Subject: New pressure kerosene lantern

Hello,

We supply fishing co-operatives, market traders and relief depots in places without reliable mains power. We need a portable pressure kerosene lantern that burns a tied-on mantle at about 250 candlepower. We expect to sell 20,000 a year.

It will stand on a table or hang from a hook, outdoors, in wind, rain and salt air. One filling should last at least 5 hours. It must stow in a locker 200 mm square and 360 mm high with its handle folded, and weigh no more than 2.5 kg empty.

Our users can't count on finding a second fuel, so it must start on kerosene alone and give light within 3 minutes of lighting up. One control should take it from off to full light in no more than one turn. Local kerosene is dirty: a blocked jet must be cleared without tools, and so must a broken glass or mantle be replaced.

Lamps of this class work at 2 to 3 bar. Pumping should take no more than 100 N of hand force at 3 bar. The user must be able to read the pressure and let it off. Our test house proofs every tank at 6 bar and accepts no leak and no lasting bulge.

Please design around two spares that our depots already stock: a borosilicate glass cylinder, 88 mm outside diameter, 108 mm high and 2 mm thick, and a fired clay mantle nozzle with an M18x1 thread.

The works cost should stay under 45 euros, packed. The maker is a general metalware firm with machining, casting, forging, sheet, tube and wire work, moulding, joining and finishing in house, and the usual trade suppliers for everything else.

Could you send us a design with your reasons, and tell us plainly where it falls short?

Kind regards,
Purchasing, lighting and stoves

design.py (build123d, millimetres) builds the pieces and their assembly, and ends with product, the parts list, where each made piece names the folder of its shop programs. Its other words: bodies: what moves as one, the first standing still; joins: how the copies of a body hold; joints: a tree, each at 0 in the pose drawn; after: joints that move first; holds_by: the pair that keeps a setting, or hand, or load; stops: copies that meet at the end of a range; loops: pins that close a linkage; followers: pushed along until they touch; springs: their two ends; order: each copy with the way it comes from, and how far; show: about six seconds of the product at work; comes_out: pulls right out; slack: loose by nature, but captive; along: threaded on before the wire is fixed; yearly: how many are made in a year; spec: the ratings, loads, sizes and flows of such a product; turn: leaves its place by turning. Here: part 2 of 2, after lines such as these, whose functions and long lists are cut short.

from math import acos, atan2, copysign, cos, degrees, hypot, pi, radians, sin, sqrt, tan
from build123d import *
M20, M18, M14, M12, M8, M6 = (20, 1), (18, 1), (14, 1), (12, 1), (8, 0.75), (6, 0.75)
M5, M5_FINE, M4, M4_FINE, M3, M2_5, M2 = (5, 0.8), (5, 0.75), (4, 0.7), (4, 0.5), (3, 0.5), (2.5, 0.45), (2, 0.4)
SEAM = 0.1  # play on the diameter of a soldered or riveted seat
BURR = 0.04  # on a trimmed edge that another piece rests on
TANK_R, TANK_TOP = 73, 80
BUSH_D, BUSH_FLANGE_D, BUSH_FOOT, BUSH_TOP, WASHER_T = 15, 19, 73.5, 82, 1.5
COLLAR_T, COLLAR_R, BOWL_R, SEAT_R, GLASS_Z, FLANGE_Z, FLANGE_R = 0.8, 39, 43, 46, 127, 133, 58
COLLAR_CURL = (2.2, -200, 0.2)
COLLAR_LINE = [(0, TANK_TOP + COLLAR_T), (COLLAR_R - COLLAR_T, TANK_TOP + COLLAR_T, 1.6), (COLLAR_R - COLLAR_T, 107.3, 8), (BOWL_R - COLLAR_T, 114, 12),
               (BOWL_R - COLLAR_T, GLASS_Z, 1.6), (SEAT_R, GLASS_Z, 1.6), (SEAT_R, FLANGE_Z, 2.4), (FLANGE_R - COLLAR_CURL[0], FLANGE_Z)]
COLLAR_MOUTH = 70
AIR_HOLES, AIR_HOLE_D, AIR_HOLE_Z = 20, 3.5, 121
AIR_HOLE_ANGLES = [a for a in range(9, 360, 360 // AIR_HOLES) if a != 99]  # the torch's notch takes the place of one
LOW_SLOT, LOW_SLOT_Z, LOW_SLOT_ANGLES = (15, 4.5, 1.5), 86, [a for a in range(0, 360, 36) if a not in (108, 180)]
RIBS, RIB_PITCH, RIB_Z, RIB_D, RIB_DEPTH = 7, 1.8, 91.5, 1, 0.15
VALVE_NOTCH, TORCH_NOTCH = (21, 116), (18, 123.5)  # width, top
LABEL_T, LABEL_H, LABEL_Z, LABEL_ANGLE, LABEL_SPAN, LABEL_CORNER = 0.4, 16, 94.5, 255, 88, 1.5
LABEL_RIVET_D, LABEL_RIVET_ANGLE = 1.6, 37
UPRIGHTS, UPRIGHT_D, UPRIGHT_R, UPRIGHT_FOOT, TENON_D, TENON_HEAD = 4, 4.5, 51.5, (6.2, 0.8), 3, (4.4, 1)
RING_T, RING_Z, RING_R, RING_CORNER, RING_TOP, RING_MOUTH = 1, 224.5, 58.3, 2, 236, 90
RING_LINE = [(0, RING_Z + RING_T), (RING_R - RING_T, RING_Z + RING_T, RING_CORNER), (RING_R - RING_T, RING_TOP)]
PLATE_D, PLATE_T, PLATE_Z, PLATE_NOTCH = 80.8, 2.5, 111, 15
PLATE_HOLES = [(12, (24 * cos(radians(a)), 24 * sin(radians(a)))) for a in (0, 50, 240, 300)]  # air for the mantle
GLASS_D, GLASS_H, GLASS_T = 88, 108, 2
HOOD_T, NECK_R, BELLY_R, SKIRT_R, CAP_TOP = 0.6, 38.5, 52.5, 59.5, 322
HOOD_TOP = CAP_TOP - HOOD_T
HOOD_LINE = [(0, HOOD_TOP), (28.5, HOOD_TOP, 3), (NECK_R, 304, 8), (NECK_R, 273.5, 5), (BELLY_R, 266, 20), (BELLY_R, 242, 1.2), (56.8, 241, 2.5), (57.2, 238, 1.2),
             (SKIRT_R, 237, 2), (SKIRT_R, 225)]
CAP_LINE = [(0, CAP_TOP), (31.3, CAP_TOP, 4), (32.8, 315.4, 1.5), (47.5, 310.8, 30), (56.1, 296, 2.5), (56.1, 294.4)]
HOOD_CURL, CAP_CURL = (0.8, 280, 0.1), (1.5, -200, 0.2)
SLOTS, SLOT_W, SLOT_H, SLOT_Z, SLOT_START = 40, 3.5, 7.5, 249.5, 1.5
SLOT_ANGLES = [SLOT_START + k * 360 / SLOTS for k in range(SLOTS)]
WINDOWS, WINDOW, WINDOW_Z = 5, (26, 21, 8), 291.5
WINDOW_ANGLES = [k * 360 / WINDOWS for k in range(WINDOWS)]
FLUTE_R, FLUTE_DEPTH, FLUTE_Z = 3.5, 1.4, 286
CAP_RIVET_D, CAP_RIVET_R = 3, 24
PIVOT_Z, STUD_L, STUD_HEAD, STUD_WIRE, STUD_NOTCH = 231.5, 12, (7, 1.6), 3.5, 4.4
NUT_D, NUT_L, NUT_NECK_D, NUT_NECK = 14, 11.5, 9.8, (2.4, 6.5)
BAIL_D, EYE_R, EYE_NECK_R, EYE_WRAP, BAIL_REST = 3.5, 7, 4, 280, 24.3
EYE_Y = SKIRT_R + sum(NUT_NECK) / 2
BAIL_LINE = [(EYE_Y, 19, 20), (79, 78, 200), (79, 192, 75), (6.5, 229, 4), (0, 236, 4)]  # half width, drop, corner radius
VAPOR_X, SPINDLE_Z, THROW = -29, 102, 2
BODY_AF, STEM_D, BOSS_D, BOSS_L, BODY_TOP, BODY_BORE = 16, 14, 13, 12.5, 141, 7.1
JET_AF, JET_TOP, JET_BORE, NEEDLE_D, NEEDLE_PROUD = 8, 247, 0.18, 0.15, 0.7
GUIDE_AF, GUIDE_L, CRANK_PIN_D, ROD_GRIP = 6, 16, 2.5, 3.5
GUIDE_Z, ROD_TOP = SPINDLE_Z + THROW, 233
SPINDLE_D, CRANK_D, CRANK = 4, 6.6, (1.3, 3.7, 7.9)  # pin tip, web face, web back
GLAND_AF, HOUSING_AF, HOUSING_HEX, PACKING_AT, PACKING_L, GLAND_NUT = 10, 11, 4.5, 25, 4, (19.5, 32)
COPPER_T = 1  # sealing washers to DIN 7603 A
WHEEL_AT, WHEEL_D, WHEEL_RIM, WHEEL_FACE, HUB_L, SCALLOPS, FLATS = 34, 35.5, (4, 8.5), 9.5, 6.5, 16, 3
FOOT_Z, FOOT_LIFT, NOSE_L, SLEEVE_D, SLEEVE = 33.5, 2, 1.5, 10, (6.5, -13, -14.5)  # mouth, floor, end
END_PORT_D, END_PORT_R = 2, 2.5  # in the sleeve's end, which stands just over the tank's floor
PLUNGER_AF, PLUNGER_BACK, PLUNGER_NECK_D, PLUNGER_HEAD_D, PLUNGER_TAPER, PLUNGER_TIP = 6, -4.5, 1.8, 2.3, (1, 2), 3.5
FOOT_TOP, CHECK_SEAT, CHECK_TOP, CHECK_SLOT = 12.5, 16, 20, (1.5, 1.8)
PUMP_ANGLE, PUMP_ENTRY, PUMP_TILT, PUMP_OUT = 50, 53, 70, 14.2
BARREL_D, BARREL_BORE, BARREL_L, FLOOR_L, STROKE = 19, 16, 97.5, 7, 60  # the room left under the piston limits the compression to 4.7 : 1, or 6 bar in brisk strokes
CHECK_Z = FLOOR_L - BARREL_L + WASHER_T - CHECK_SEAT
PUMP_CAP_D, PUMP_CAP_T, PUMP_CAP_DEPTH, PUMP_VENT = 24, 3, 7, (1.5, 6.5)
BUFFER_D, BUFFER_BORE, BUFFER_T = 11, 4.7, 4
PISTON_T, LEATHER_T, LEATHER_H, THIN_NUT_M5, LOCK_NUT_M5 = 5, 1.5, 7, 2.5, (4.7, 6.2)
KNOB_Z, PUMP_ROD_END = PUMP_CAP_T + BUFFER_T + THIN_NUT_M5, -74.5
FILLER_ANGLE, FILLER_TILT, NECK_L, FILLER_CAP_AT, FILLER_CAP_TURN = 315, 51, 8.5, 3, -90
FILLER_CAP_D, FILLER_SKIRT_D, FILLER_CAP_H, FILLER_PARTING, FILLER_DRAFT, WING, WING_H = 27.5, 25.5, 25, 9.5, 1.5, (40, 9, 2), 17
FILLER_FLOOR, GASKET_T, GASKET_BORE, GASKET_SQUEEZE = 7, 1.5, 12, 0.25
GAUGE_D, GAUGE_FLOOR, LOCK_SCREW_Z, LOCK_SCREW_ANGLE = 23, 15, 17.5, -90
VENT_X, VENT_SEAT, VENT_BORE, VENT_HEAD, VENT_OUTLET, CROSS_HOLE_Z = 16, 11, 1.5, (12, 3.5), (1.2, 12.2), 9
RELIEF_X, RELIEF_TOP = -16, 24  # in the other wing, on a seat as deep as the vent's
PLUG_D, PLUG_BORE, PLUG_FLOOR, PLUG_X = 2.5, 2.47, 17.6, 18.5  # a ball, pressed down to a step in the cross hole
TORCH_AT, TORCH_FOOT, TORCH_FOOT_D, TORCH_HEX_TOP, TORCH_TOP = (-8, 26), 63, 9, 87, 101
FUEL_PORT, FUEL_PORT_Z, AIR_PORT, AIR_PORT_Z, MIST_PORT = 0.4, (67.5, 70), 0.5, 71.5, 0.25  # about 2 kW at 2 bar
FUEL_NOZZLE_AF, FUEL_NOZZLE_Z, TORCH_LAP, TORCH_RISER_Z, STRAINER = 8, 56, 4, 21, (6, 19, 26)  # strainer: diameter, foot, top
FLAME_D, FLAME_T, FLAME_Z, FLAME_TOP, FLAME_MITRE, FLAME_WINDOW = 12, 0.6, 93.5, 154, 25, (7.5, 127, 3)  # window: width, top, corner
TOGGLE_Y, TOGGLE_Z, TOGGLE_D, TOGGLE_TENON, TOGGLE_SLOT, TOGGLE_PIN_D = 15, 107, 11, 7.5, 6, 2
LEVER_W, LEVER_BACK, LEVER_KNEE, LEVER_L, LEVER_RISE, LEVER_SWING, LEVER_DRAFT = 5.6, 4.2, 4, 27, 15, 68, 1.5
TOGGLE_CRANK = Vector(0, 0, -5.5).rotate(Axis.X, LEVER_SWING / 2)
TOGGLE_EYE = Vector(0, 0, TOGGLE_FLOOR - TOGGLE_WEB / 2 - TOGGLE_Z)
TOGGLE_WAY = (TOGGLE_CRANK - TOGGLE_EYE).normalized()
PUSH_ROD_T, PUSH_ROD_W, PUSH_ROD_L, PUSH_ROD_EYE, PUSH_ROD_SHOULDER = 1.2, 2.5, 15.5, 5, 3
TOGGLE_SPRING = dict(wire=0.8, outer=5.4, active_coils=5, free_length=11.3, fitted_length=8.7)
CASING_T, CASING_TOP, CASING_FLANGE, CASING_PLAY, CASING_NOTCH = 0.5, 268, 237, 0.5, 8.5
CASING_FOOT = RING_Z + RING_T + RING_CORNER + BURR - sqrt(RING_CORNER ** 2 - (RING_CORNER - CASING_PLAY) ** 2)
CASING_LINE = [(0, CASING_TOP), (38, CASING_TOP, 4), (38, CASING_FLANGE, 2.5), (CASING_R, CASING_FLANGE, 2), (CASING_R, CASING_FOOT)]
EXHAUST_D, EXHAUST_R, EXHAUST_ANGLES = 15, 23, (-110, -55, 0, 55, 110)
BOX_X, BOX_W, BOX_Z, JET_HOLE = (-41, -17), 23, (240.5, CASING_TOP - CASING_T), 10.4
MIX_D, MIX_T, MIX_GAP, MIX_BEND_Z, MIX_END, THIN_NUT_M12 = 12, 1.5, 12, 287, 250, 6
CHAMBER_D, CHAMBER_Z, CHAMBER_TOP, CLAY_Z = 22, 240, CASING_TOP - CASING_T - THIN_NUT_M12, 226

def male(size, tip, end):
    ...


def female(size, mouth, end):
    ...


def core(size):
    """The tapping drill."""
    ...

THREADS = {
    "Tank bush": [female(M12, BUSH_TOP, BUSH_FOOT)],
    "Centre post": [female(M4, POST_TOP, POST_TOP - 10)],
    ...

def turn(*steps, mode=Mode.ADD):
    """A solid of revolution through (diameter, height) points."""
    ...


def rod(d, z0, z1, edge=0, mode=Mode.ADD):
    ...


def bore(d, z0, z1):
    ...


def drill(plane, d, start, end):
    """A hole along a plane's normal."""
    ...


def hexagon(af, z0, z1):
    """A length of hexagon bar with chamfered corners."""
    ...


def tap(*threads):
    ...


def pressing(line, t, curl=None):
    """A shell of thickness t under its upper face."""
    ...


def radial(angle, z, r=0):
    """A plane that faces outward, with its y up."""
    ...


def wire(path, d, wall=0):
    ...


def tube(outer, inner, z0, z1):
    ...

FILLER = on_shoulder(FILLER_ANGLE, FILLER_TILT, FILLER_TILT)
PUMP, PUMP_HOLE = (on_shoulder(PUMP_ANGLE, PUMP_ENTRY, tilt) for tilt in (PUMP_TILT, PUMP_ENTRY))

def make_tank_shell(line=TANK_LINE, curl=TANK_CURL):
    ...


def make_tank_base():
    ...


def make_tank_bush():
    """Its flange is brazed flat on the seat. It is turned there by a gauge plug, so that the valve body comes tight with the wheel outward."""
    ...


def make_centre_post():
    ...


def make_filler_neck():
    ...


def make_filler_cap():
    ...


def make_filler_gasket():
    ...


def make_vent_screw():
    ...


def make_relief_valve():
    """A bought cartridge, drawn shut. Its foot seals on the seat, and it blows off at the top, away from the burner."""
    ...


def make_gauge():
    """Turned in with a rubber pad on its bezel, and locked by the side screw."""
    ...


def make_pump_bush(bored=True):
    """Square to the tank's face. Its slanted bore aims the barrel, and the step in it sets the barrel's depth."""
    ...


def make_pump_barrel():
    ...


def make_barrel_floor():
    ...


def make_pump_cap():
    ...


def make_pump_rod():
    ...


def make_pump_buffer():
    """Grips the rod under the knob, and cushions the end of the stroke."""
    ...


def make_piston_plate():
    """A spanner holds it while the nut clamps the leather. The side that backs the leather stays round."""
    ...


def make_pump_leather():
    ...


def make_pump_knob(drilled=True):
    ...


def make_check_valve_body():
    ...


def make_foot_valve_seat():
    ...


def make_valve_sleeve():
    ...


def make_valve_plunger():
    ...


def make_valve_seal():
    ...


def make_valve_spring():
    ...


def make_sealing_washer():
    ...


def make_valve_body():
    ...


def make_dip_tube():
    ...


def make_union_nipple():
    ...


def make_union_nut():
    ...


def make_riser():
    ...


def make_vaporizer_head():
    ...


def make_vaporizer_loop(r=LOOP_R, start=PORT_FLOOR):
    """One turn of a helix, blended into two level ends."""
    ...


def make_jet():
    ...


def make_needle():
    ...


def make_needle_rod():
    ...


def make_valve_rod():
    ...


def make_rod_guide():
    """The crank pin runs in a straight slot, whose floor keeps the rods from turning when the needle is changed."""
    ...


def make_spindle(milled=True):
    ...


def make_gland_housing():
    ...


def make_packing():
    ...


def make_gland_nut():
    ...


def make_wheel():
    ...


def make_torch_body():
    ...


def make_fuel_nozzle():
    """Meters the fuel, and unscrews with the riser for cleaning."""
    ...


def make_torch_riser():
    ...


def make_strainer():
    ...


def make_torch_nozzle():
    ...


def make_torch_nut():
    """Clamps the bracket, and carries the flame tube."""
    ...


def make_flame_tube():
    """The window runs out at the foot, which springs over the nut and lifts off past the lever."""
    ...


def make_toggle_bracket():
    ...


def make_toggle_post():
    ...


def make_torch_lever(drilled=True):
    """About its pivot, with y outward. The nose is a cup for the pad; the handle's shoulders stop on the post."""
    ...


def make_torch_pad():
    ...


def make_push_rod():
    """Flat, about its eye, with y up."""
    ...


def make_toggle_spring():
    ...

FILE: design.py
# Frame

def make_collar(line=COLLAR_LINE, curl=COLLAR_CURL):
    start = COLLAR_R - 9
    with BuildPart() as part:
        pressing(line, COLLAR_T, curl)
        if curl:  # the ribs are rolled in with the rim
            with BuildSketch(Plane.XZ), Locations(*[(COLLAR_R - RIB_DEPTH + RIB_D / 2, RIB_Z + k * RIB_PITCH) for k in range(RIBS)]):
                Circle(RIB_D / 2)
            revolve(axis=Axis.Z, mode=Mode.SUBTRACT)
        bore(COLLAR_MOUTH, TANK_TOP, LOW_SLOT_Z)
        with BuildSketch(*[radial(a, AIR_HOLE_Z, start) for a in AIR_HOLE_ANGLES]):
            Circle(AIR_HOLE_D / 2)
        with BuildSketch(*[radial(a, LOW_SLOT_Z, start) for a in LOW_SLOT_ANGLES]):
            RectangleRounded(*LOW_SLOT)
        with BuildSketch(*[radial(LABEL_ANGLE + side * LABEL_RIVET_ANGLE, LABEL_Z, start) for side in (-1, 1)]):
            Circle((LABEL_RIVET_D + SEAM) / 2)
        with BuildSketch(radial(180, TANK_TOP, start)):
            SlotOverall(2 * (VALVE_NOTCH[1] - TANK_TOP), VALVE_NOTCH[0], rotation=90)
        with BuildSketch(radial(90, TANK_TOP, start)), Locations((-TORCH_AT[0], 0)):
            SlotOverall(2 * (TORCH_NOTCH[1] - TANK_TOP), TORCH_NOTCH[0], rotation=90)
        extrude(amount=BOWL_R + 2 - start, mode=Mode.SUBTRACT)
        with BuildSketch(Plane.XY.offset(FLANGE_Z)), PolarLocations(UPRIGHT_R, UPRIGHTS):
            Circle((TENON_D + SEAM) / 2)
        extrude(amount=-2 * COLLAR_T, mode=Mode.SUBTRACT)
    return part.part


def make_rating_plate():
    with BuildPart() as part:
        with BuildSketch(radial(-90 - LABEL_SPAN / 2, 0)), Locations((COLLAR_R + LABEL_T / 2, 0)):
            Rectangle(LABEL_T, LABEL_H)
        revolve(axis=Axis.Z, revolution_arc=LABEL_SPAN)
        fillet(part.edges().sort_by(SortBy.LENGTH)[:4], LABEL_CORNER)
        for side in (-1, 1):
            drill(radial(side * LABEL_RIVET_ANGLE, 0), LABEL_RIVET_D + SEAM, 0, 2 * COLLAR_R)
    return part.part


def make_upright(riveted=True):
    head_d, head_h = TENON_HEAD
    with BuildPart() as part:
        rod(UPRIGHT_D, FLANGE_Z, RING_Z)
        for face, way in ((FLANGE_Z - COLLAR_T, -1), (RING_Z + RING_T, 1)):
            rod(TENON_D, (FLANGE_Z + RING_Z) / 2, face + way * head_h * (1 if riveted else round((head_d / TENON_D) ** 2, 1)))
            if riveted:
                rod(head_d, face, face + way * head_h)
        if riveted:  # upset against the flange
            turn((UPRIGHT_FOOT[0], FLANGE_Z), (UPRIGHT_FOOT[0], FLANGE_Z + UPRIGHT_FOOT[1] / 2), (UPRIGHT_D, FLANGE_Z + UPRIGHT_FOOT[1]))
    return part.part


def make_top_ring():
    with BuildPart() as part:
        pressing(RING_LINE, RING_T)
        bore(RING_MOUTH, RING_Z, RING_TOP)
        with PolarLocations(UPRIGHT_R, UPRIGHTS):
            Hole((TENON_D + SEAM) / 2, RING_TOP)
        drill(radial(90, PIVOT_Z), M4[0] + SEAM, -SKIRT_R, SKIRT_R)
    return part.part


def make_pivot_stud():
    d, h = STUD_HEAD
    with BuildPart() as part:
        turn((d - 0.6, -h), (d, 0.3 - h), (d, 0), (STUD_WIRE, 0), (STUD_WIRE, 0.9), (M4[0], 1.2), (M4[0], STUD_L - 0.5), (M4[0] - 1, STUD_L))
    return part.part


def make_centre_plate():
    with BuildPart() as part:
        with BuildSketch():
            Circle(PLATE_D / 2)
            Circle(4.5 / 2, mode=Mode.SUBTRACT)
            with Locations((VAPOR_X, 0)):
                Circle(STEM_D / 2 + 0.6, mode=Mode.SUBTRACT)
            with Locations((TORCH_AT[0], TORCH_AT[1] + PLATE_NOTCH)):
                SlotCenterToCenter(2 * PLATE_NOTCH, PLATE_NOTCH, rotation=90, mode=Mode.SUBTRACT)
            for d, at in PLATE_HOLES:
                with Locations(at):
                    Circle(d / 2, mode=Mode.SUBTRACT)
        extrude(amount=PLATE_T)
    return part.part


def make_glass():
    return tube(GLASS_D, GLASS_D - 2 * GLASS_T, 0, GLASS_H)


# Burner
# The mixing tube has no air shutter

def make_inner_casing():
    with BuildPart() as part:
        pressing(CASING_LINE, CASING_T)
        with BuildSketch(Plane.XY.offset(CASING_TOP)):
            with Locations((0, 0), (VAPOR_X, 0)):
                Circle(MIX_D / 2 + 0.1)
            with Locations(*[Rot(0, 0, a) * Pos(EXHAUST_R, 0) for a in EXHAUST_ANGLES]):
                Circle(EXHAUST_D / 2)
        extrude(amount=-2 * CASING_T, mode=Mode.SUBTRACT)
        with BuildSketch(radial(180, BOX_Z[0] - 0.1, -VAPOR_X)):
            Rectangle(BOX_W + 0.2, CASING_TOP, align=(Align.CENTER, Align.MIN))
        extrude(amount=-VAPOR_X, mode=Mode.SUBTRACT)
        with BuildSketch(radial(90, CASING_FOOT)):  # notches over the studs' heads key it
            RectangleRounded(CASING_NOTCH, 2 * (PIVOT_Z - CASING_FOOT) + STUD_HEAD[0] + 1, 3)
        extrude(amount=RING_R, both=True, mode=Mode.SUBTRACT)
    return part.part


def make_air_box():
    """A back wall with four flanges, each bent at a radius of one thickness."""
    (mouth, back), (low, high), t = BOX_X, BOX_Z, CASING_T
    with BuildPart() as part:
        for plane, across, along in ((Plane.XZ, high - low, BOX_W), (Plane.XY, BOX_W, high - low)):
            with BuildSketch(Pos(mouth, 0, (low + high) / 2) * plane.location):
                RectangleRounded(2 * (back - mouth), across, 2 * t)
                RectangleRounded(2 * (back - mouth - t), across - 2 * t, t, mode=Mode.SUBTRACT)
                split(bisect_by=Plane.YZ)
            extrude(amount=along / 2 - 2 * t, both=True)
        drill(Plane((VAPOR_X, 0, 0)), JET_HOLE, low, low + t)
        drill(Plane((VAPOR_X, 0, 0)), MIX_D + 0.2, high - t, high)
    return part.part


def mixing_tube_path():
    with BuildLine(Plane.XZ) as path:
        Line((VAPOR_X, JET_TOP + MIX_GAP), (VAPOR_X, MIX_BEND_Z))
        ThreePointArc((VAPOR_X, MIX_BEND_Z), (VAPOR_X / 2, MIX_BEND_Z - VAPOR_X / 2), (0, MIX_BEND_Z))
        Line((0, MIX_BEND_Z), (0, MIX_END))
    return path.wire()


def make_mixing_tube():
    path = mixing_tube_path()
    with BuildPart() as part:
        wire(path, MIX_D, MIX_T)
    return part.part


def make_mixing_chamber():
    with BuildPart() as part:
        turn((CHAMBER_D, CHAMBER_Z), (CHAMBER_D, MIX_END + 1), (16, CHAMBER_TOP))
        bore(core(M18), CHAMBER_Z, MIX_END)
        tap(*THREADS["Mixing chamber"])
    return part.part


def make_clay_nozzle():
    with BuildPart() as part:
        turn((18, CLAY_Z), (20, CLAY_Z + 1), (20, CLAY_Z + 3), (17, CLAY_Z + 4.5), (17, CLAY_Z + 8), (21, CLAY_Z + 10), (21, CHAMBER_Z), (M18[0], CHAMBER_Z), (M18[0], CHAMBER_Z + 5))
        bore(13, CLAY_Z + 3, CHAMBER_Z + 5)
        with Locations((0, 0, CLAY_Z)):
            for r, count in ((0, 1), (2.6, 6), (5.2, 12)):
                with PolarLocations(r, count):
                    Hole(0.9, 4)
    return part.part


# Hood and bail

def hood_shell(line, curl=None):
    """The drawn shell with its flutes, which run out at the top."""
    def flutes(grow):
        with BuildPart() as cutters:
            with Locations((0, 0, FLUTE_Z)), PolarLocations(NECK_R + FLUTE_R - FLUTE_DEPTH, WINDOWS, 180):
                Sphere(FLUTE_R + grow)
                Cylinder(FLUTE_R + grow, CAP_TOP - FLUTE_Z, align=(Align.CENTER, Align.CENTER, Align.MIN))
        return cutters.part
    with BuildPart() as neck:
        with BuildSketch(Plane.XZ) as section:
            Polygon(*[corner[:2] for corner in line[3::-1]], (0, line[3][1]), align=None)
            fillet(section.vertices().group_by(Axis.X)[-1].sort_by(Axis.Y)[-1], line[2][2])
            offset(amount=-HOOD_T / 2)
        revolve(axis=Axis.Z)
    lining = flutes(HOOD_T) & neck.part
    with BuildPart() as part:
        pressing(line, HOOD_T, curl)
        add(lining)
        add(flutes(0), mode=Mode.SUBTRACT)
    return part.part

def make_hood(line=HOOD_LINE, curl=HOOD_CURL):
    shell = hood_shell(line, curl)
    with BuildPart() as part:
        add(shell)
        with BuildSketch(*[radial(a, SLOT_Z, BELLY_R - 5) for a in SLOT_ANGLES]):
            SlotOverall(SLOT_H, SLOT_W, rotation=90)
        with BuildSketch(*[radial(a, WINDOW_Z, NECK_R - 5) for a in WINDOW_ANGLES]):
            RectangleRounded(*WINDOW)
        with BuildSketch(*[radial(a, PIVOT_Z + M4[0] / 2 + BURR - 15, BELLY_R) for a in (90, 270)]):
            SlotOverall(30, STUD_NOTCH, rotation=90)  # rests on the studs
        extrude(amount=10, mode=Mode.SUBTRACT)
        with Locations((0, 0, HOOD_TOP)), PolarLocations(CAP_RIVET_R, WINDOWS, 180):
            Hole((CAP_RIVET_D + SEAM) / 2, 2)
    return part.part


def make_hood_cap(line=CAP_LINE, curl=CAP_CURL):
    with BuildPart() as part:
        pressing(line, HOOD_T, curl)
        with Locations((0, 0, CAP_TOP)), PolarLocations(CAP_RIVET_R, WINDOWS, 180):
            Hole((CAP_RIVET_D + SEAM) / 2, 2)
    return part.part

def make_hood_nut():
    with BuildPart() as part:
        rod(7, 0, NUT_NECK[0])  # springs the hood's skirt in against the top ring; the skirt is drawn round
        rod(NUT_NECK_D, *NUT_NECK)  # carries the bail
        rod(NUT_D, NUT_NECK[1], NUT_L, 0.5)  # knurled
        bore(6, NUT_L - 2, NUT_L)
        tap(*THREADS["Hood nut"])
    return part.part


def bail_path():
    """About its pivots, hanging straight down. The eyes are open enough for the studs, but not for the nuts."""
    neck, kink = sqrt((EYE_R + EYE_NECK_R) ** 2 - EYE_NECK_R ** 2), degrees(acos(EYE_NECK_R / (EYE_R + EYE_NECK_R)))
    corners = [*BAIL_LINE, *[(-y, drop, r) for y, drop, r in BAIL_LINE[-2::-1]]]
    with BuildLine() as path:
        FilletPolyline((0, EYE_Y, -neck), *[(0, y, -drop) for y, drop, _ in corners], (0, -EYE_Y, -neck), radius=[r for *_, r in corners])
        for y in (EYE_Y, -EYE_Y):
            for x, z, r, start, arc in ((-EYE_NECK_R, -neck, EYE_NECK_R, 0, kink), (0, 0, EYE_R, 180 + kink, -EYE_WRAP)):
                ThreePointArc(*[(x + r * cos(radians(start + arc * k / 2)), y, z + r * sin(radians(start + arc * k / 2))) for k in range(3)])
    return Wire(path.edges())


def make_bail():
    path = bail_path()
    with BuildPart() as part:
        wire(path, BAIL_D)
    return part.part


# Standard parts

def make_nut(size, af, h):
    with BuildPart() as part:
        hexagon(af, 0, h)
        bore(size[0], 0, h)
    return part.part


def make_lock_nut():
    flats, height = LOCK_NUT_M5
    with BuildPart() as part:
        hexagon(8, 0, flats)
        turn((7.5, flats), (6.4, height))
        bore(M5[0], 0, height)
    return part.part


def make_screw(size, length, head_d, head_h):
    with BuildPart() as part:
        rod(size[0], -length, head_h / 2, 0.12 * size[0])
        turn((head_d, 0), (head_d, 0.45 * head_h), (0.6 * head_d, head_h))
        with Locations((0, 0, head_h)), PolarLocations(0, 2, angular_range=180):
            Box(0.5 * head_d, 0.1 * head_d, head_h, mode=Mode.SUBTRACT)
    return part.part


def make_rivet(d, grip):
    with BuildPart() as part:
        with BuildSketch(Plane.XZ):
            with BuildLine():
                Polyline((0.875 * d, 0), (d / 2, 0), (d / 2, -grip), (0.875 * d, -grip))
                TangentArc((0, 0.6 * d), (0.875 * d, 0), tangent=(1, 0))
                TangentArc((0, -grip - 0.6 * d), (0.875 * d, -grip), tangent=(1, 0))
                Line((0, 0.6 * d), (0, -grip - 0.6 * d))
            make_face()
        revolve(axis=Axis.Z)
    return part.part


def make_spring_pin(length):
    return tube(TOGGLE_PIN_D + 0.04, TOGGLE_PIN_D - 0.8, -length / 2, length / 2)  # as it sits, with its slit closed


def make_ball(d):
    with BuildPart() as part:
        Sphere(d / 2)
    return part.part


def up(z):
    return Pos(0, 0, z)


vapor, torch = Pos(VAPOR_X, 0, 0), Pos(*TORCH_AT, 0)
gland = vapor * up(SPINDLE_Z) * Rot(0, -90, 0)
toggle = torch * Pos(0, TOGGLE_Y, 0)
lever = toggle * up(TOGGLE_Z)
push_rod = lever * Plane(TOGGLE_CRANK, x_dir=(1, 0, 0), z_dir=TOGGLE_WAY).location
toggle_spring = push_rod * up(-PUSH_ROD_SHOULDER - TOGGLE_SPRING["fitted_length"])
pump = PUMP.offset(PUMP_OUT).location
valves = [vapor * up(FOOT_Z), pump * up(CHECK_Z)]
filler = FILLER.offset(FILLER_CAP_AT - GASKET_SQUEEZE).location * Rot(0, 0, FILLER_CAP_TURN)
pivots = [radial(a, PIVOT_Z).location for a in (270, 90)]
cup = -STROKE - PISTON_T

if __name__ == "__main__":
    bush, washer, sleeve, plunger, seal, spring = make_tank_bush(), make_sealing_washer(), make_valve_sleeve(), make_valve_plunger(), make_valve_seal(), make_valve_spring()
    upright, stud, hood_nut, plug = make_upright(), make_pivot_stud(), make_hood_nut(), make_ball(PLUG_D)
    tube_nut = make_nut(M12, 18, THIN_NUT_M12)
    cap_rivet, plate_rivet = make_rivet(CAP_RIVET_D, 2 * HOOD_T), make_rivet(LABEL_RIVET_D, COLLAR_T + LABEL_T)
    assembly = Compound(children=[
        make_tank_shell(),  # Tank shell-1
        make_tank_base(),  # Tank base-1
        *[at * bush for at in (vapor, torch)],  # Tank bush
        make_centre_post(),  # Centre post-1
        FILLER.location * make_filler_neck(),  # Filler neck-1
        filler * make_filler_cap(),  # Filler cap-1
        filler * make_filler_gasket(),  # Filler gasket-1
        filler * Pos(VENT_X, 0, 0) * make_vent_screw(),  # Vent screw-1
        filler * Pos(RELIEF_X, 0, 0) * make_relief_valve(),  # Relief valve-1
        *[filler * Pos(x, 0, CROSS_HOLE_Z) * plug for x in (PLUG_X, -PLUG_X)],  # Plug
        filler * up(GAUGE_FLOOR) * tube(10, 5.3, 0, 1),  # Gauge washer-1
        filler * make_gauge(),  # Gauge-1
        filler * radial(LOCK_SCREW_ANGLE, LOCK_SCREW_Z, GAUGE_D / 2 + 3).location * make_screw(M2, 3, 4, 1.6),  # Gauge screw-1
        PUMP_HOLE.location * make_pump_bush(),  # Pump bush-1
        pump * make_pump_barrel(),  # Pump barrel-1
        valves[1] * make_barrel_floor(),  # Barrel floor-1
        valves[1] * make_check_valve_body(),  # Check valve body-1
        pump * make_pump_cap(),  # Pump cap-1
        pump * make_pump_rod(),  # Pump rod-1
        pump * up(-STROKE) * make_piston_plate(),  # Piston plate-1
        pump * up(cup) * make_pump_leather(),  # Pump leather-1
        pump * up(cup - LEATHER_T - 1) * tube(10, 5.3, 0, 1),  # Piston washer-1
        pump * up(cup - LEATHER_T - 1) * Rot(180, 0, 0) * make_lock_nut(),  # Piston nut-1
        pump * up(PUMP_CAP_T) * make_pump_buffer(),  # Pump buffer-1
        pump * up(PUMP_CAP_T + BUFFER_T) * make_nut(M5, 8, THIN_NUT_M5),  # Knob nut-1
        pump * up(KNOB_Z) * make_pump_knob(),  # Pump knob-1
        *[at * sleeve for at in valves],  # Valve sleeve
        *[at * plunger for at in valves],  # Valve plunger
        *[at * seal for at in valves],  # Valve seal
        *[at * up(SLEEVE[1]) * spring for at in valves],  # Valve spring
        *[at * washer for at in (vapor * up(BUSH_TOP), torch * up(BUSH_TOP), valves[1] * up(CHECK_SEAT - WASHER_T))],  # Sealing washer
        valves[0] * make_foot_valve_seat(),  # Foot valve seat-1
        vapor * make_dip_tube(),  # Dip tube-1
        vapor * make_valve_body(),  # Valve body-1
        vapor * make_union_nipple(),  # Union nipple-1
        vapor * make_union_nut(),  # Union nut-1
        vapor * make_riser(),  # Riser-1
        vapor * make_vaporizer_head(),  # Vaporizer head-1
        vapor * make_vaporizer_loop(),  # Vaporizer loop-1
        vapor * make_jet(),  # Jet-1
        vapor * make_needle(),  # Needle-1
        vapor * make_needle_rod(),  # Needle rod-1
        vapor * up(GUIDE_Z + GUIDE_L / 2) * make_nut(M2_5, 5, 1.25),  # Rod nut-1
        vapor * up(GUIDE_Z) * Rot(0, 0, 90) * make_rod_guide(),  # Rod guide-1
        vapor * make_valve_rod(),  # Valve rod-1
        vapor * up(GUIDE_Z - GUIDE_L / 2 - 1) * make_nut(M2, 4, 1),  # Valve rod nut-1
        gland * make_spindle(),  # Spindle-1
        gland * up(BOSS_L) * tube(11.5, 8.2, 0, COPPER_T),  # Gland washer-1
        gland * make_gland_housing(),  # Gland housing-1
        gland * make_packing(),  # Packing-1
        gland * make_gland_nut(),  # Gland nut-1
        gland * up(WHEEL_AT) * make_wheel(),  # Wheel-1
        gland * up(WHEEL_AT + HUB_L) * tube(7, 3.2, 0, 0.5),  # Wheel washer-1
        gland * up(WHEEL_AT + HUB_L + 0.5) * make_nut(M3, 5.5, 2.4),  # Wheel nut-1
        torch * make_torch_body(),  # Torch body-1
        torch * make_fuel_nozzle(),  # Fuel nozzle-1
        torch * make_torch_riser(),  # Torch riser-1
        torch * make_strainer(),  # Strainer-1
        torch * up(TORCH_HEX_TOP) * make_toggle_bracket(),  # Toggle bracket-1
        torch * make_torch_nut(),  # Torch nut-1
        torch * up(TORCH_TOP) * tube(7.5, 5.2, 0, COPPER_T),  # Nozzle washer-1
        torch * make_torch_nozzle(),  # Torch nozzle-1
        torch * make_flame_tube(),  # Flame tube-1
        toggle * make_toggle_post(),  # Toggle post-1
        toggle_spring * make_toggle_spring(),  # Toggle spring-1
        push_rod * Plane.YZ.offset(-PUSH_ROD_T / 2).location * make_push_rod(),  # Push rod-1
        push_rod * Rot(0, 90, 0) * make_spring_pin(5),  # Crank pin-1
        lever * make_torch_lever(),  # Torch lever-1
        lever * Rot(0, 90, 0) * make_spring_pin(10),  # Toggle pin-1
        torch * up(TOGGLE_Z) * make_torch_pad(),  # Torch pad-1
        make_collar(),  # Collar-1
        up(LABEL_Z) * Rot(0, 0, LABEL_ANGLE) * make_rating_plate(),  # Rating plate-1
        *[radial(LABEL_ANGLE + side * LABEL_RIVET_ANGLE, LABEL_Z, COLLAR_R + LABEL_T).location * plate_rivet for side in (-1, 1)],  # Plate rivet
        *[at * upright for at in PolarLocations(UPRIGHT_R, UPRIGHTS)],  # Upright
        make_top_ring(),  # Top ring-1
        *[at * up(RING_R - RING_T - 0.1) * stud for at in pivots],  # Pivot stud
        up(PLATE_Z) * make_centre_plate(),  # Centre plate-1
        up(PLATE_Z + PLATE_T) * make_screw(M4, 12, 8, 3.1),  # Frame screw-1
        up(GLASS_Z) * make_glass(),  # Glass-1
        make_inner_casing(),  # Inner casing-1
        make_air_box(),  # Air box-1
        make_mixing_tube(),  # Mixing tube-1
        *[up(z) * tube_nut for z in (CASING_TOP, CASING_TOP - CASING_T - THIN_NUT_M12)],  # Tube nut
        make_mixing_chamber(),  # Mixing chamber-1
        make_clay_nozzle(),  # Clay nozzle-1
        make_hood(),  # Hood-1
        make_hood_cap(),  # Hood cap-1
        *[up(CAP_TOP) * at * cap_rivet for at in PolarLocations(CAP_RIVET_R, WINDOWS, 180)],  # Cap rivet
        *[at * up(SKIRT_R) * hood_nut for at in pivots],  # Hood nut
        up(PIVOT_Z) * Rot(0, -BAIL_REST, 0) * make_bail(),  # Bail-1
    ])


def made(material, finish, *names, **more):
    return {name: {"folder": name.lower().replace(" ", "_"), "material": material, "finish": finish, **({"threads": THREADS[name]} if name in THREADS else {}), **more} for name in names}


def point(place, z=0):
    return list((place * up(z)).position)


def way(place, sign=1):
    return list(Plane(place).z_dir * sign)


def put(*copies, side=(0, 0, 1), travel=40):
    return {"put": [c if c[0] == "@" or c[-1].isdigit() else c + "-1" for c in copies], "from": list(side), "travel": travel}


def each(*copies, **how):
    return [put(copy, **how) for copy in copies]


def copies(name, count):
    return [f"{name}-{k + 1}" for k in range(count)]


def valve_steps(k):
    return each(*[f"Valve {name}-{k + 1}" for name in ("spring", "sleeve")], side=way(valves[k], -1))


DOWN, LEFT, BACK = (0, 0, -1), (-1, 0, 0), (0, 1, 0)
PUMP_UP, PUMP_DOWN, FILLER_UP, FILLER_DOWN = way(pump), way(pump, -1), way(filler), way(filler, -1)
BRASS, COPPER, STAINLESS = ({"material": metal, "finish": metal} for metal in ("brass", "copper", "stainless steel"))
END_PORT = Pos(END_PORT_R, 0, SLEEVE[2] + 0.5)
BAIL_ASIDE = {"bail": 70}
BAIL_GAP = Vector(1, 0, 0).rotate(Axis.Y, -28)

product = {
    "name": "Kerosene pressure lantern",
    "yearly": 20000,
    "pieces": {
        **made("brass C260", "nickel", "Tank base", "Collar", "Top ring", "Hood", "Hood cap", "Pivot stud", "Pump barrel", "Pump rod"),
        **made("brass C260", "nickel", "Tank shell", "Upright", set=True),
        **made("brass C360", "nickel", "Tank bush", "Pump bush", "Centre post", "Filler neck", "Vent screw", "Pump cap", "Hood nut"),
        **made("brass CW617N", "nickel", "Filler cap"),
        **made("brass CW617N", "blackened brass", "Valve body"),
        **made("brass C360", "brass", "Barrel floor", "Piston plate", "Check valve body", "Foot valve seat", "Valve sleeve", "Valve plunger",
               "Rod guide", "Spindle", "Torch body", "Fuel nozzle", "Torch nut", "Toggle post", "Mixing chamber"),
        **made("brass C360", "blackened brass", "Union nipple", "Union nut", "Vaporizer head", "Gland housing", "Gland nut"),
        **made("brass C260", "brass", "Dip tube", "Torch riser", "Needle rod", "Valve rod", "Push rod"),
        **made("brass C260", "blackened brass", "Riser"),
        **made("brass C260", "blackened brass", "Flame tube", flexible=True),
        **made("brass C260", "blackened brass", "Vaporizer loop", set=True),
        **made("brass C260", "#5f4c4c paint", "Rating plate"),
        **made("stainless steel 304", "stainless steel", "Inner casing", "Air box", "Mixing tube", "Toggle bracket", "Valve spring"),
        **made("stainless spring steel 301", "stainless steel", "Toggle spring"),
        **made("aluminium A380", "aluminium", "Torch lever"),
        **made("structural steel S355", "nickel", "Centre plate"),
        **made("structural steel S355", "blackened steel", "Bail"),
        **made("bakelite", "#54382f plastic", "Wheel", "Pump knob"),
        **made("rubber NBR", "black rubber", "Filler gasket", "Valve seal", "Pump buffer"),
        **made("rubber FKM", "black rubber", "Torch pad"),
        **made("leather", "brown leather", "Pump leather"),
        "Glass": {"bought": "borosilicate glass cylinder 88 x 108 x 2", "material": "glass", "finish": "clear", "grams": 130},
        "Clay nozzle": {"bought": "fired clay mantle nozzle M18x1", "material": "ceramic", "finish": "#d9cdb8 paint", "grams": 7, "threads": [male(M18, CHAMBER_Z + 5, CHAMBER_Z)]},
        "Gauge": {"bought": "pressure gauge 23 mm, 0 to 4 bar, M5 back stud", "material": "brass", "finish": "nickel", "grams": 10, "threads": [male(M5, GAUGE_FLOOR - 5, GAUGE_FLOOR + 1)]},
        "Relief valve": {"bought": "relief valve cartridge M5, opens at 3.2 to 3.8 bar", **BRASS, "grams": 1.5, "threads": [male(M5, VENT_SEAT + 1.5, WING_H + 1)]},
        "Jet": {"bought": "gas jet M6x0.75, orifice 0.18, 8 across flats", "material": "brass", "finish": "brass", "grams": 3, "threads": THREADS["Jet"]},
        "Torch nozzle": {"bought": "gas jet M5x0.75, orifice 0.25, 7 across flats", **BRASS, "grams": 1.5, "threads": THREADS["Torch nozzle"]},
        "Strainer": {"bought": "brass gauze thimble filter, 100 mesh, for 5 mm tube", **BRASS, "grams": 0.2},
        "Needle": {"bought": "jet cleaning needle, 0.15 stainless wire in an M2.5 holder", "material": "stainless steel", "finish": "stainless steel", "grams": 0.4, "threads": [female(M2_5, ROD_TOP - ROD_GRIP, ROD_TOP)]},
        "Packing": {"bought": "soft graphite packing ring 4 x 7.3 x 4", "material": "graphite", "finish": "dark grey paint", "grams": 0.2},

        "Sealing washer": {"bought": "lead sealing washer 12 x 15.5 x 1.5", "material": "lead", "finish": "steel", "grams": 1.2},
        "Gland washer": {"bought": "soft copper sealing washer 8 x 11.5 x 1, DIN 7603 A", **COPPER, "grams": 0.5},
        "Nozzle washer": {"bought": "soft copper sealing washer 5 x 7.5 x 1, DIN 7603 A", **COPPER, "grams": 0.2},
        "Toggle pin": {"bought": "slotted spring pin 2 x 10, ISO 8752", **STAINLESS, "grams": 0.1},
        "Crank pin": {"bought": "slotted spring pin 2 x 5, ISO 8752", **STAINLESS, "grams": 0.1},
        "Plug": {"bought": "BALL 2.5", **STAINLESS},
        "Gauge washer": {"bought": "NYLON M5"},
        "Gauge screw": {"bought": "ISO7045 M2x3", **STAINLESS},
        "Frame screw": {"bought": "ISO7045 M4x12", **STAINLESS},
        "Piston washer": {"bought": "ISO7089 M5"},
        "Wheel washer": {"bought": "DIN137 M3"},
        "Wheel nut": {"bought": "ISO4032 M3"},
        "Piston nut": {"bought": "ISO7040 M5"},
        "Knob nut": {"bought": "ISO4035 M5"},
        "Rod nut": {"bought": "ISO4035 M2.5", **BRASS},
        "Valve rod nut": {"bought": "ISO4035 M2", **BRASS},
        "Tube nut": {"bought": "ISO4035 M12x1", **BRASS},
        "Plate rivet": {"bought": "RIVET 1.6x1.2", "material": "brass", "finish": "nickel"},
        "Cap rivet": {"bought": "RIVET 3x1.2", "material": "brass", "finish": "nickel"},
    },
    "bodies": {
        "lantern": [],
        "wheel": ["Spindle-1", "Wheel-1", "Wheel washer-1", "Wheel nut-1"],
        "rods": ["Rod guide-1", "Valve rod-1", "Valve rod nut-1", "Needle rod-1", "Rod nut-1", "Needle-1"],
        "foot valve": ["Valve plunger-1", "Valve seal-1"],
        "check valve": ["Valve plunger-2", "Valve seal-2"],
        "piston": ["Pump rod-1", "Piston plate-1", "Pump leather-1", "Piston washer-1", "Piston nut-1", "Pump buffer-1", "Knob nut-1", "Pump knob-1"],
        "lever": ["Torch lever-1", "Torch pad-1", "Crank pin-1"],
        "push rod": ["Push rod-1", "Toggle spring-1"],
        "filler cap": ["Filler cap-1", "Filler gasket-1", "Plug-1", "Plug-2", "Relief valve-1", "Gauge-1", "Gauge washer-1", "Gauge screw-1"],
        "vent screw": ["Vent screw-1"],
        "bail": ["Bail-1"],
    },

    "joins": [
        # soft soldered, once the shell's foot is rolled round the base and the tank is stress relieved
        ["Tank base-1", "Tank shell-1", "solder"],
        ["Strainer-1", "Torch riser-1", "solder"],  # soft soldered
        *[[copy, "Tank shell-1", "solder"] for copy in ("Tank bush-1", "Tank bush-2", "Pump bush-1", "Centre post-1", "Filler neck-1")],
        ["Pump barrel-1", "Pump bush-1", "solder"], ["Barrel floor-1", "Pump barrel-1", "solder"],
        ["Dip tube-1", "Valve body-1", "solder"], ["Foot valve seat-1", "Dip tube-1", "solder"], ["Torch riser-1", "Fuel nozzle-1", "solder"], ["Toggle post-1", "Toggle bracket-1", "solder"],
        *[[copy, "Top ring-1", "solder"] for copy in copies("Pivot stud", 2)],
        # silver brazed in a furnace under gas
        ["Union nipple-1", "Riser-1", "braze"], ["Riser-1", "Vaporizer head-1", "braze"], ["Vaporizer loop-1", "Vaporizer head-1", "braze"],
        ["Air box-1", "Inner casing-1", "weld"],  # spot welded
        ["Glass-1", "Collar-1", "rests"], ["Inner casing-1", "Top ring-1", "rests"],
        *[[copy, ring, "stake"] for copy in copies("Upright", UPRIGHTS) for ring in ("Collar-1", "Top ring-1")],
        ["Valve seal-1", "Valve plunger-1", "press"], ["Valve seal-2", "Valve plunger-2", "press"], ["Pump buffer-1", "Pump rod-1", "press"], ["Torch pad-1", "Torch lever-1", "press"],
        ["Toggle pin-1", "Toggle post-1", "press"], ["Crank pin-1", "Torch lever-1", "press"], ["Plug-1", "Filler cap-1", "press"], ["Plug-2", "Filler cap-1", "press"],
        ["Flame tube-1", "Torch nut-1", "clamp"],
    ],
    # Gland nut, hood nuts and the nuts that set the rods and the mixing gap are drawn as set, without joints
    # Plungers and piston are also free to turn in their bores
    "joints": [
        {"name": "wheel", "type": "hinge", "on": "lantern", "moves": "wheel", "at": point(gland, PACKING_AT), "axis": way(gland), "holds_by": ["Packing-1", "Spindle-1"]},
        {"name": "rods", "type": "slide", "on": "lantern", "moves": "rods", "at": point(vapor, GUIDE_Z), "axis": DOWN, "range": [0, 2 * THROW]},
        {"name": "foot valve", "type": "slide", "on": "lantern", "moves": "foot valve", "at": point(valves[0]), "axis": DOWN, "range": [0, FOOT_LIFT + 1]},
        {"name": "check valve", "type": "slide", "on": "lantern", "moves": "check valve", "at": point(valves[1]), "axis": PUMP_DOWN, "range": [0, FOOT_LIFT + 1], "holds_by": "load"},
        {"name": "pump", "type": "slide", "on": "lantern", "moves": "piston", "at": point(pump), "axis": PUMP_UP, "range": [0, STROKE], "after": BAIL_ASIDE, "holds_by": ["Pump leather-1", "Pump barrel-1"]},
        {"name": "torch", "type": "hinge", "on": "lantern", "moves": "lever", "at": point(lever), "axis": LEFT, "range": [0, LEVER_SWING]},
        {"name": "push rod", "type": "hinge", "on": "lever", "moves": "push rod", "at": point(push_rod), "axis": LEFT},
        {"name": "filler", "type": "screw", "on": "lantern", "moves": "filler cap", "at": point(filler), "axis": FILLER_UP, "pitch": M20[1], "range": [0, 20 * 360], "comes_out": True, "after": BAIL_ASIDE},
        {"name": "vent", "type": "screw", "on": "filler cap", "moves": "vent screw", "at": point(filler * Pos(VENT_X, 0, WING_H)), "axis": FILLER_UP, "pitch": M4_FINE[1], "range": [0, 10 * 360], "comes_out": True},
        # The bail turns on the necks of the hood nuts, and lies against the pump knob.
        {"name": "bail", "type": "hinge", "on": "lantern", "moves": "bail", "at": (0, 0, PIVOT_Z), "axis": (0, -1, 0), "slack": True},
    ],
    "loops": [
        {"between": ["rods", "wheel"], "type": "slot", "at": (VAPOR_X - CRANK[0] - 1, 0, GUIDE_Z), "axis": LEFT, "along": BACK},
        {"between": ["push rod", "lantern"], "type": "slot", "at": point(lever, TOGGLE_EYE.Z), "axis": LEFT, "along": way(push_rod)},
    ],
    "followers": [{"joint": "foot valve", "between": ["Valve plunger-1", "Valve rod-1"], "toward": -1}],
    "stops": [
        {"joint": "pump", "at": 0, "between": ["Pump buffer-1", "Pump cap-1"]}, {"joint": "pump", "at": STROKE, "between": ["Piston plate-1", "Pump cap-1"]},
        {"joint": "torch", "at": 0, "between": ["Torch pad-1", "Torch nozzle-1"]}, {"joint": "torch", "at": LEVER_SWING, "between": ["Torch lever-1", "Toggle post-1"]},
        {"joint": "foot valve", "at": 0, "between": ["Valve seal-1", "Foot valve seat-1"]}, {"joint": "foot valve", "at": FOOT_LIFT + 1, "between": ["Valve plunger-1", "Valve sleeve-1"]},
        {"joint": "check valve", "at": 0, "between": ["Valve seal-2", "Check valve body-1"]}, {"joint": "check valve", "at": FOOT_LIFT + 1, "between": ["Valve plunger-2", "Valve sleeve-2"]},
        {"joint": "vent", "at": 0, "between": ["Vent screw-1", "Filler cap-1"]}, {"joint": "filler", "at": 0, "between": ["Filler gasket-1", "Filler neck-1"]},
    ],
    "springs": [
        *[{"copy": f"Valve spring-{k + 1}", "from": ["lantern", point(valves[k], SLEEVE[1])], "to": [body, point(valves[k], PLUNGER_BACK)]} for k, body in enumerate(("foot valve", "check valve"))],
        {"copy": "Toggle spring-1", "from": ["push rod", point(push_rod, -PUSH_ROD_SHOULDER)], "to": ["lantern", point(toggle_spring)]},
    ],
    "order": [
        put("Tank shell"), put("Tank bush-1", "Tank bush-2"),
        *[{"put": [copy], "path": [list(Vector(way(hole.location, -1)) * 15), [0, 0, -80]]} for copy, hole in (("Pump bush-1", PUMP_HOLE), ("Filler neck-1", FILLER))],
        put("Centre post", side=DOWN, travel=110),
        {"group": "barrel", "steps": [put("Pump barrel"), put("Barrel floor", side=PUMP_DOWN)]}, put("@barrel", side=PUMP_UP, travel=110),
        put("Tank base", side=DOWN),
        {"group": "check valve", "steps": [put("Valve plunger-2"), put("Valve seal-2", side=PUMP_UP), put("Check valve body", side=PUMP_UP), put("Sealing washer-3", side=PUMP_DOWN), *valve_steps(1)]},
        put("@check valve", side=PUMP_UP, travel=120),
        {"group": "piston", "steps": [put("Pump rod"), *each("Piston plate", "Pump leather", "Piston washer", "Piston nut", side=PUMP_DOWN), *each("Pump cap", "Pump buffer", "Knob nut", "Pump knob", side=PUMP_UP)]},
        put("@piston", side=PUMP_UP, travel=90),
        {"group": "foot plunger", "steps": [put("Valve plunger"), put("Valve seal")]},
        {"group": "lower vaporizer", "steps": [put("Valve body"), *each("Dip tube", "Foot valve seat", "@foot plunger", side=DOWN), *valve_steps(0)]},
        put("Sealing washer-1", "Sealing washer-2"), put("@lower vaporizer", travel=110),
        {"group": "valve rod", "steps": [put("Valve rod"), put("Valve rod nut")]},
        {"group": "rods", "steps": [put("Needle rod"), *each("Rod nut", "Rod guide", "@valve rod", side=DOWN)]}, put("@rods", travel=120),
        *each("Spindle", "Gland washer", "Gland housing", "Packing", "Gland nut", "Wheel", "Wheel washer", "Wheel nut", side=LEFT, travel=60),
        {"group": "torch riser", "steps": [put("Fuel nozzle"), *each("Torch riser", "Strainer", side=DOWN)]},
        {"group": "torch", "steps": [put("Torch body"), put("@torch riser", side=DOWN)]}, put("@torch", travel=110),
        {"group": "toggle", "steps": [put("Toggle bracket"), put("Toggle post")]},
        *each("@toggle", "Torch nut", "Nozzle washer", "Torch nozzle"),
        {"group": "lever", "steps": [put("Torch lever"), *each("Torch pad", "Push rod", side=DOWN), put("Crank pin", side=LEFT)]},
        *each("Toggle spring", "@lever", side=way(push_rod)), put("Toggle pin", side=(1, 0, 0), travel=60), put("Flame tube", travel=70),
        {"group": "ring", "steps": [put("Top ring"), put("Pivot stud-1", side=BACK), put("Pivot stud-2", side=(0, -1, 0))]},
        {"group": "frame", "steps": [put("Collar"), put("Rating plate", side=way(radial(LABEL_ANGLE, 0).location)),
                                     *[put(f"Plate rivet-{k + 1}", side=way(radial(LABEL_ANGLE + side * LABEL_RIVET_ANGLE, 0).location)) for k, side in enumerate((-1, 1))],
                                     put(*copies("Upright", UPRIGHTS)), put("@ring")]},
        *each("@frame", "Centre plate", "Frame screw", travel=170),
        {"group": "upper vaporizer", "steps": [put("Vaporizer head"), put("Vaporizer loop", side=(1, 0, 0)), *each("Riser", "Union nut", "Union nipple", side=DOWN)]},
        *each("@upper vaporizer", "Needle", "Jet", "Glass", travel=130),
        {"group": "burner", "steps": [put("Inner casing"), put("Air box", side=LEFT), put("Tube nut-1"), put("Mixing tube"), *each("Tube nut-2", "Mixing chamber", "Clay nozzle", side=DOWN)]},
        put("@burner"),
        {"group": "hood", "steps": [put("Hood"), put("Hood cap"), put(*copies("Cap rivet", WINDOWS))]}, put("@hood", travel=100),
        {"group": "filler cap", "steps": [put("Filler cap"), put("Plug-1", side=way(filler * radial(0, 0).location)), put("Plug-2", side=way(filler * radial(180, 0).location)),
                                          *each("Gauge washer", "Gauge", "Relief valve", "Vent screw", side=FILLER_UP),
                                          put("Gauge screw", side=way(filler * radial(LOCK_SCREW_ANGLE, 0).location)), put("Filler gasket", side=FILLER_DOWN)]},
        put("@filler cap", side=FILLER_UP),
        {"put": ["Bail-1"], "turn": {"at": (0, 0, PIVOT_Z), "axis": (0, -1, 0), "angle": 90 - BAIL_REST}, "path": [list(BAIL_GAP * -14), [0, 0, -20], [120, 0, 0]]},
        put("Hood nut-1", side=(0, -1, 0)), put("Hood nut-2", side=BACK),
    ],
    "show": [
        {"move": BAIL_ASIDE, "seconds": 0.8},
        *[{"move": {"pump": at, "check valve": lift}, "seconds": 0.5} for at, lift in 2 * [(STROKE, 0), (0, FOOT_LIFT)]],
        {"move": {"check valve": 0, "torch": LEVER_SWING}, "seconds": 0.5},
        {"move": {"wheel": 180}, "seconds": 1},
        {"light": True, "seconds": 0.5},
        {"move": {"torch": 0}, "seconds": 0.5},
        {"move": {"bail": 180 - BAIL_REST}, "seconds": 0.9},
    ],
    "spec": {
        "size": [None, None, 320],
        "grams": 2400,
        "loads": [{"in": "Tank shell-1", "bar": 6}],
        "work": [{"drive": "wheel", "by": "finger", "out": "rods", "travel": 2 * THROW, "newtons": 10}],
        "flows": [
            {"of": "kerosene", "bar": 3, "in": point(valves[0] * END_PORT), "out": point(vapor, JET_TOP - 1.5), "open": {"wheel": 180}, "shut": {"wheel": 0}, "bore": JET_BORE},
            {"of": "kerosene", "bar": 3, "in": point(torch, TORCH_RISER_Z + 1), "out": point(torch, FLAME_TOP - 5), "open": {"torch": LEVER_SWING}, "shut": {"torch": 0}, "bore": MIST_PORT},
            {"of": "air", "bar": 3, "in": point(valves[1], CHECK_TOP - 1), "out": point(valves[1] * END_PORT), "open": {"check valve": FOOT_LIFT}, "shut": {"check valve": 0}, "bore": 0.5},
            {"of": "air", "bar": 3, "in": point(filler, FILLER_FLOOR + 1), "out": point(filler * Pos(VENT_X + 2.5, 0, VENT_OUTLET[1])), "open": {"vent": 720}, "shut": {"vent": 0}, "bore": 0.4},
        ],
        "hot": {"Clay nozzle-1": 700, "Vaporizer loop-1": 300},
    },
}
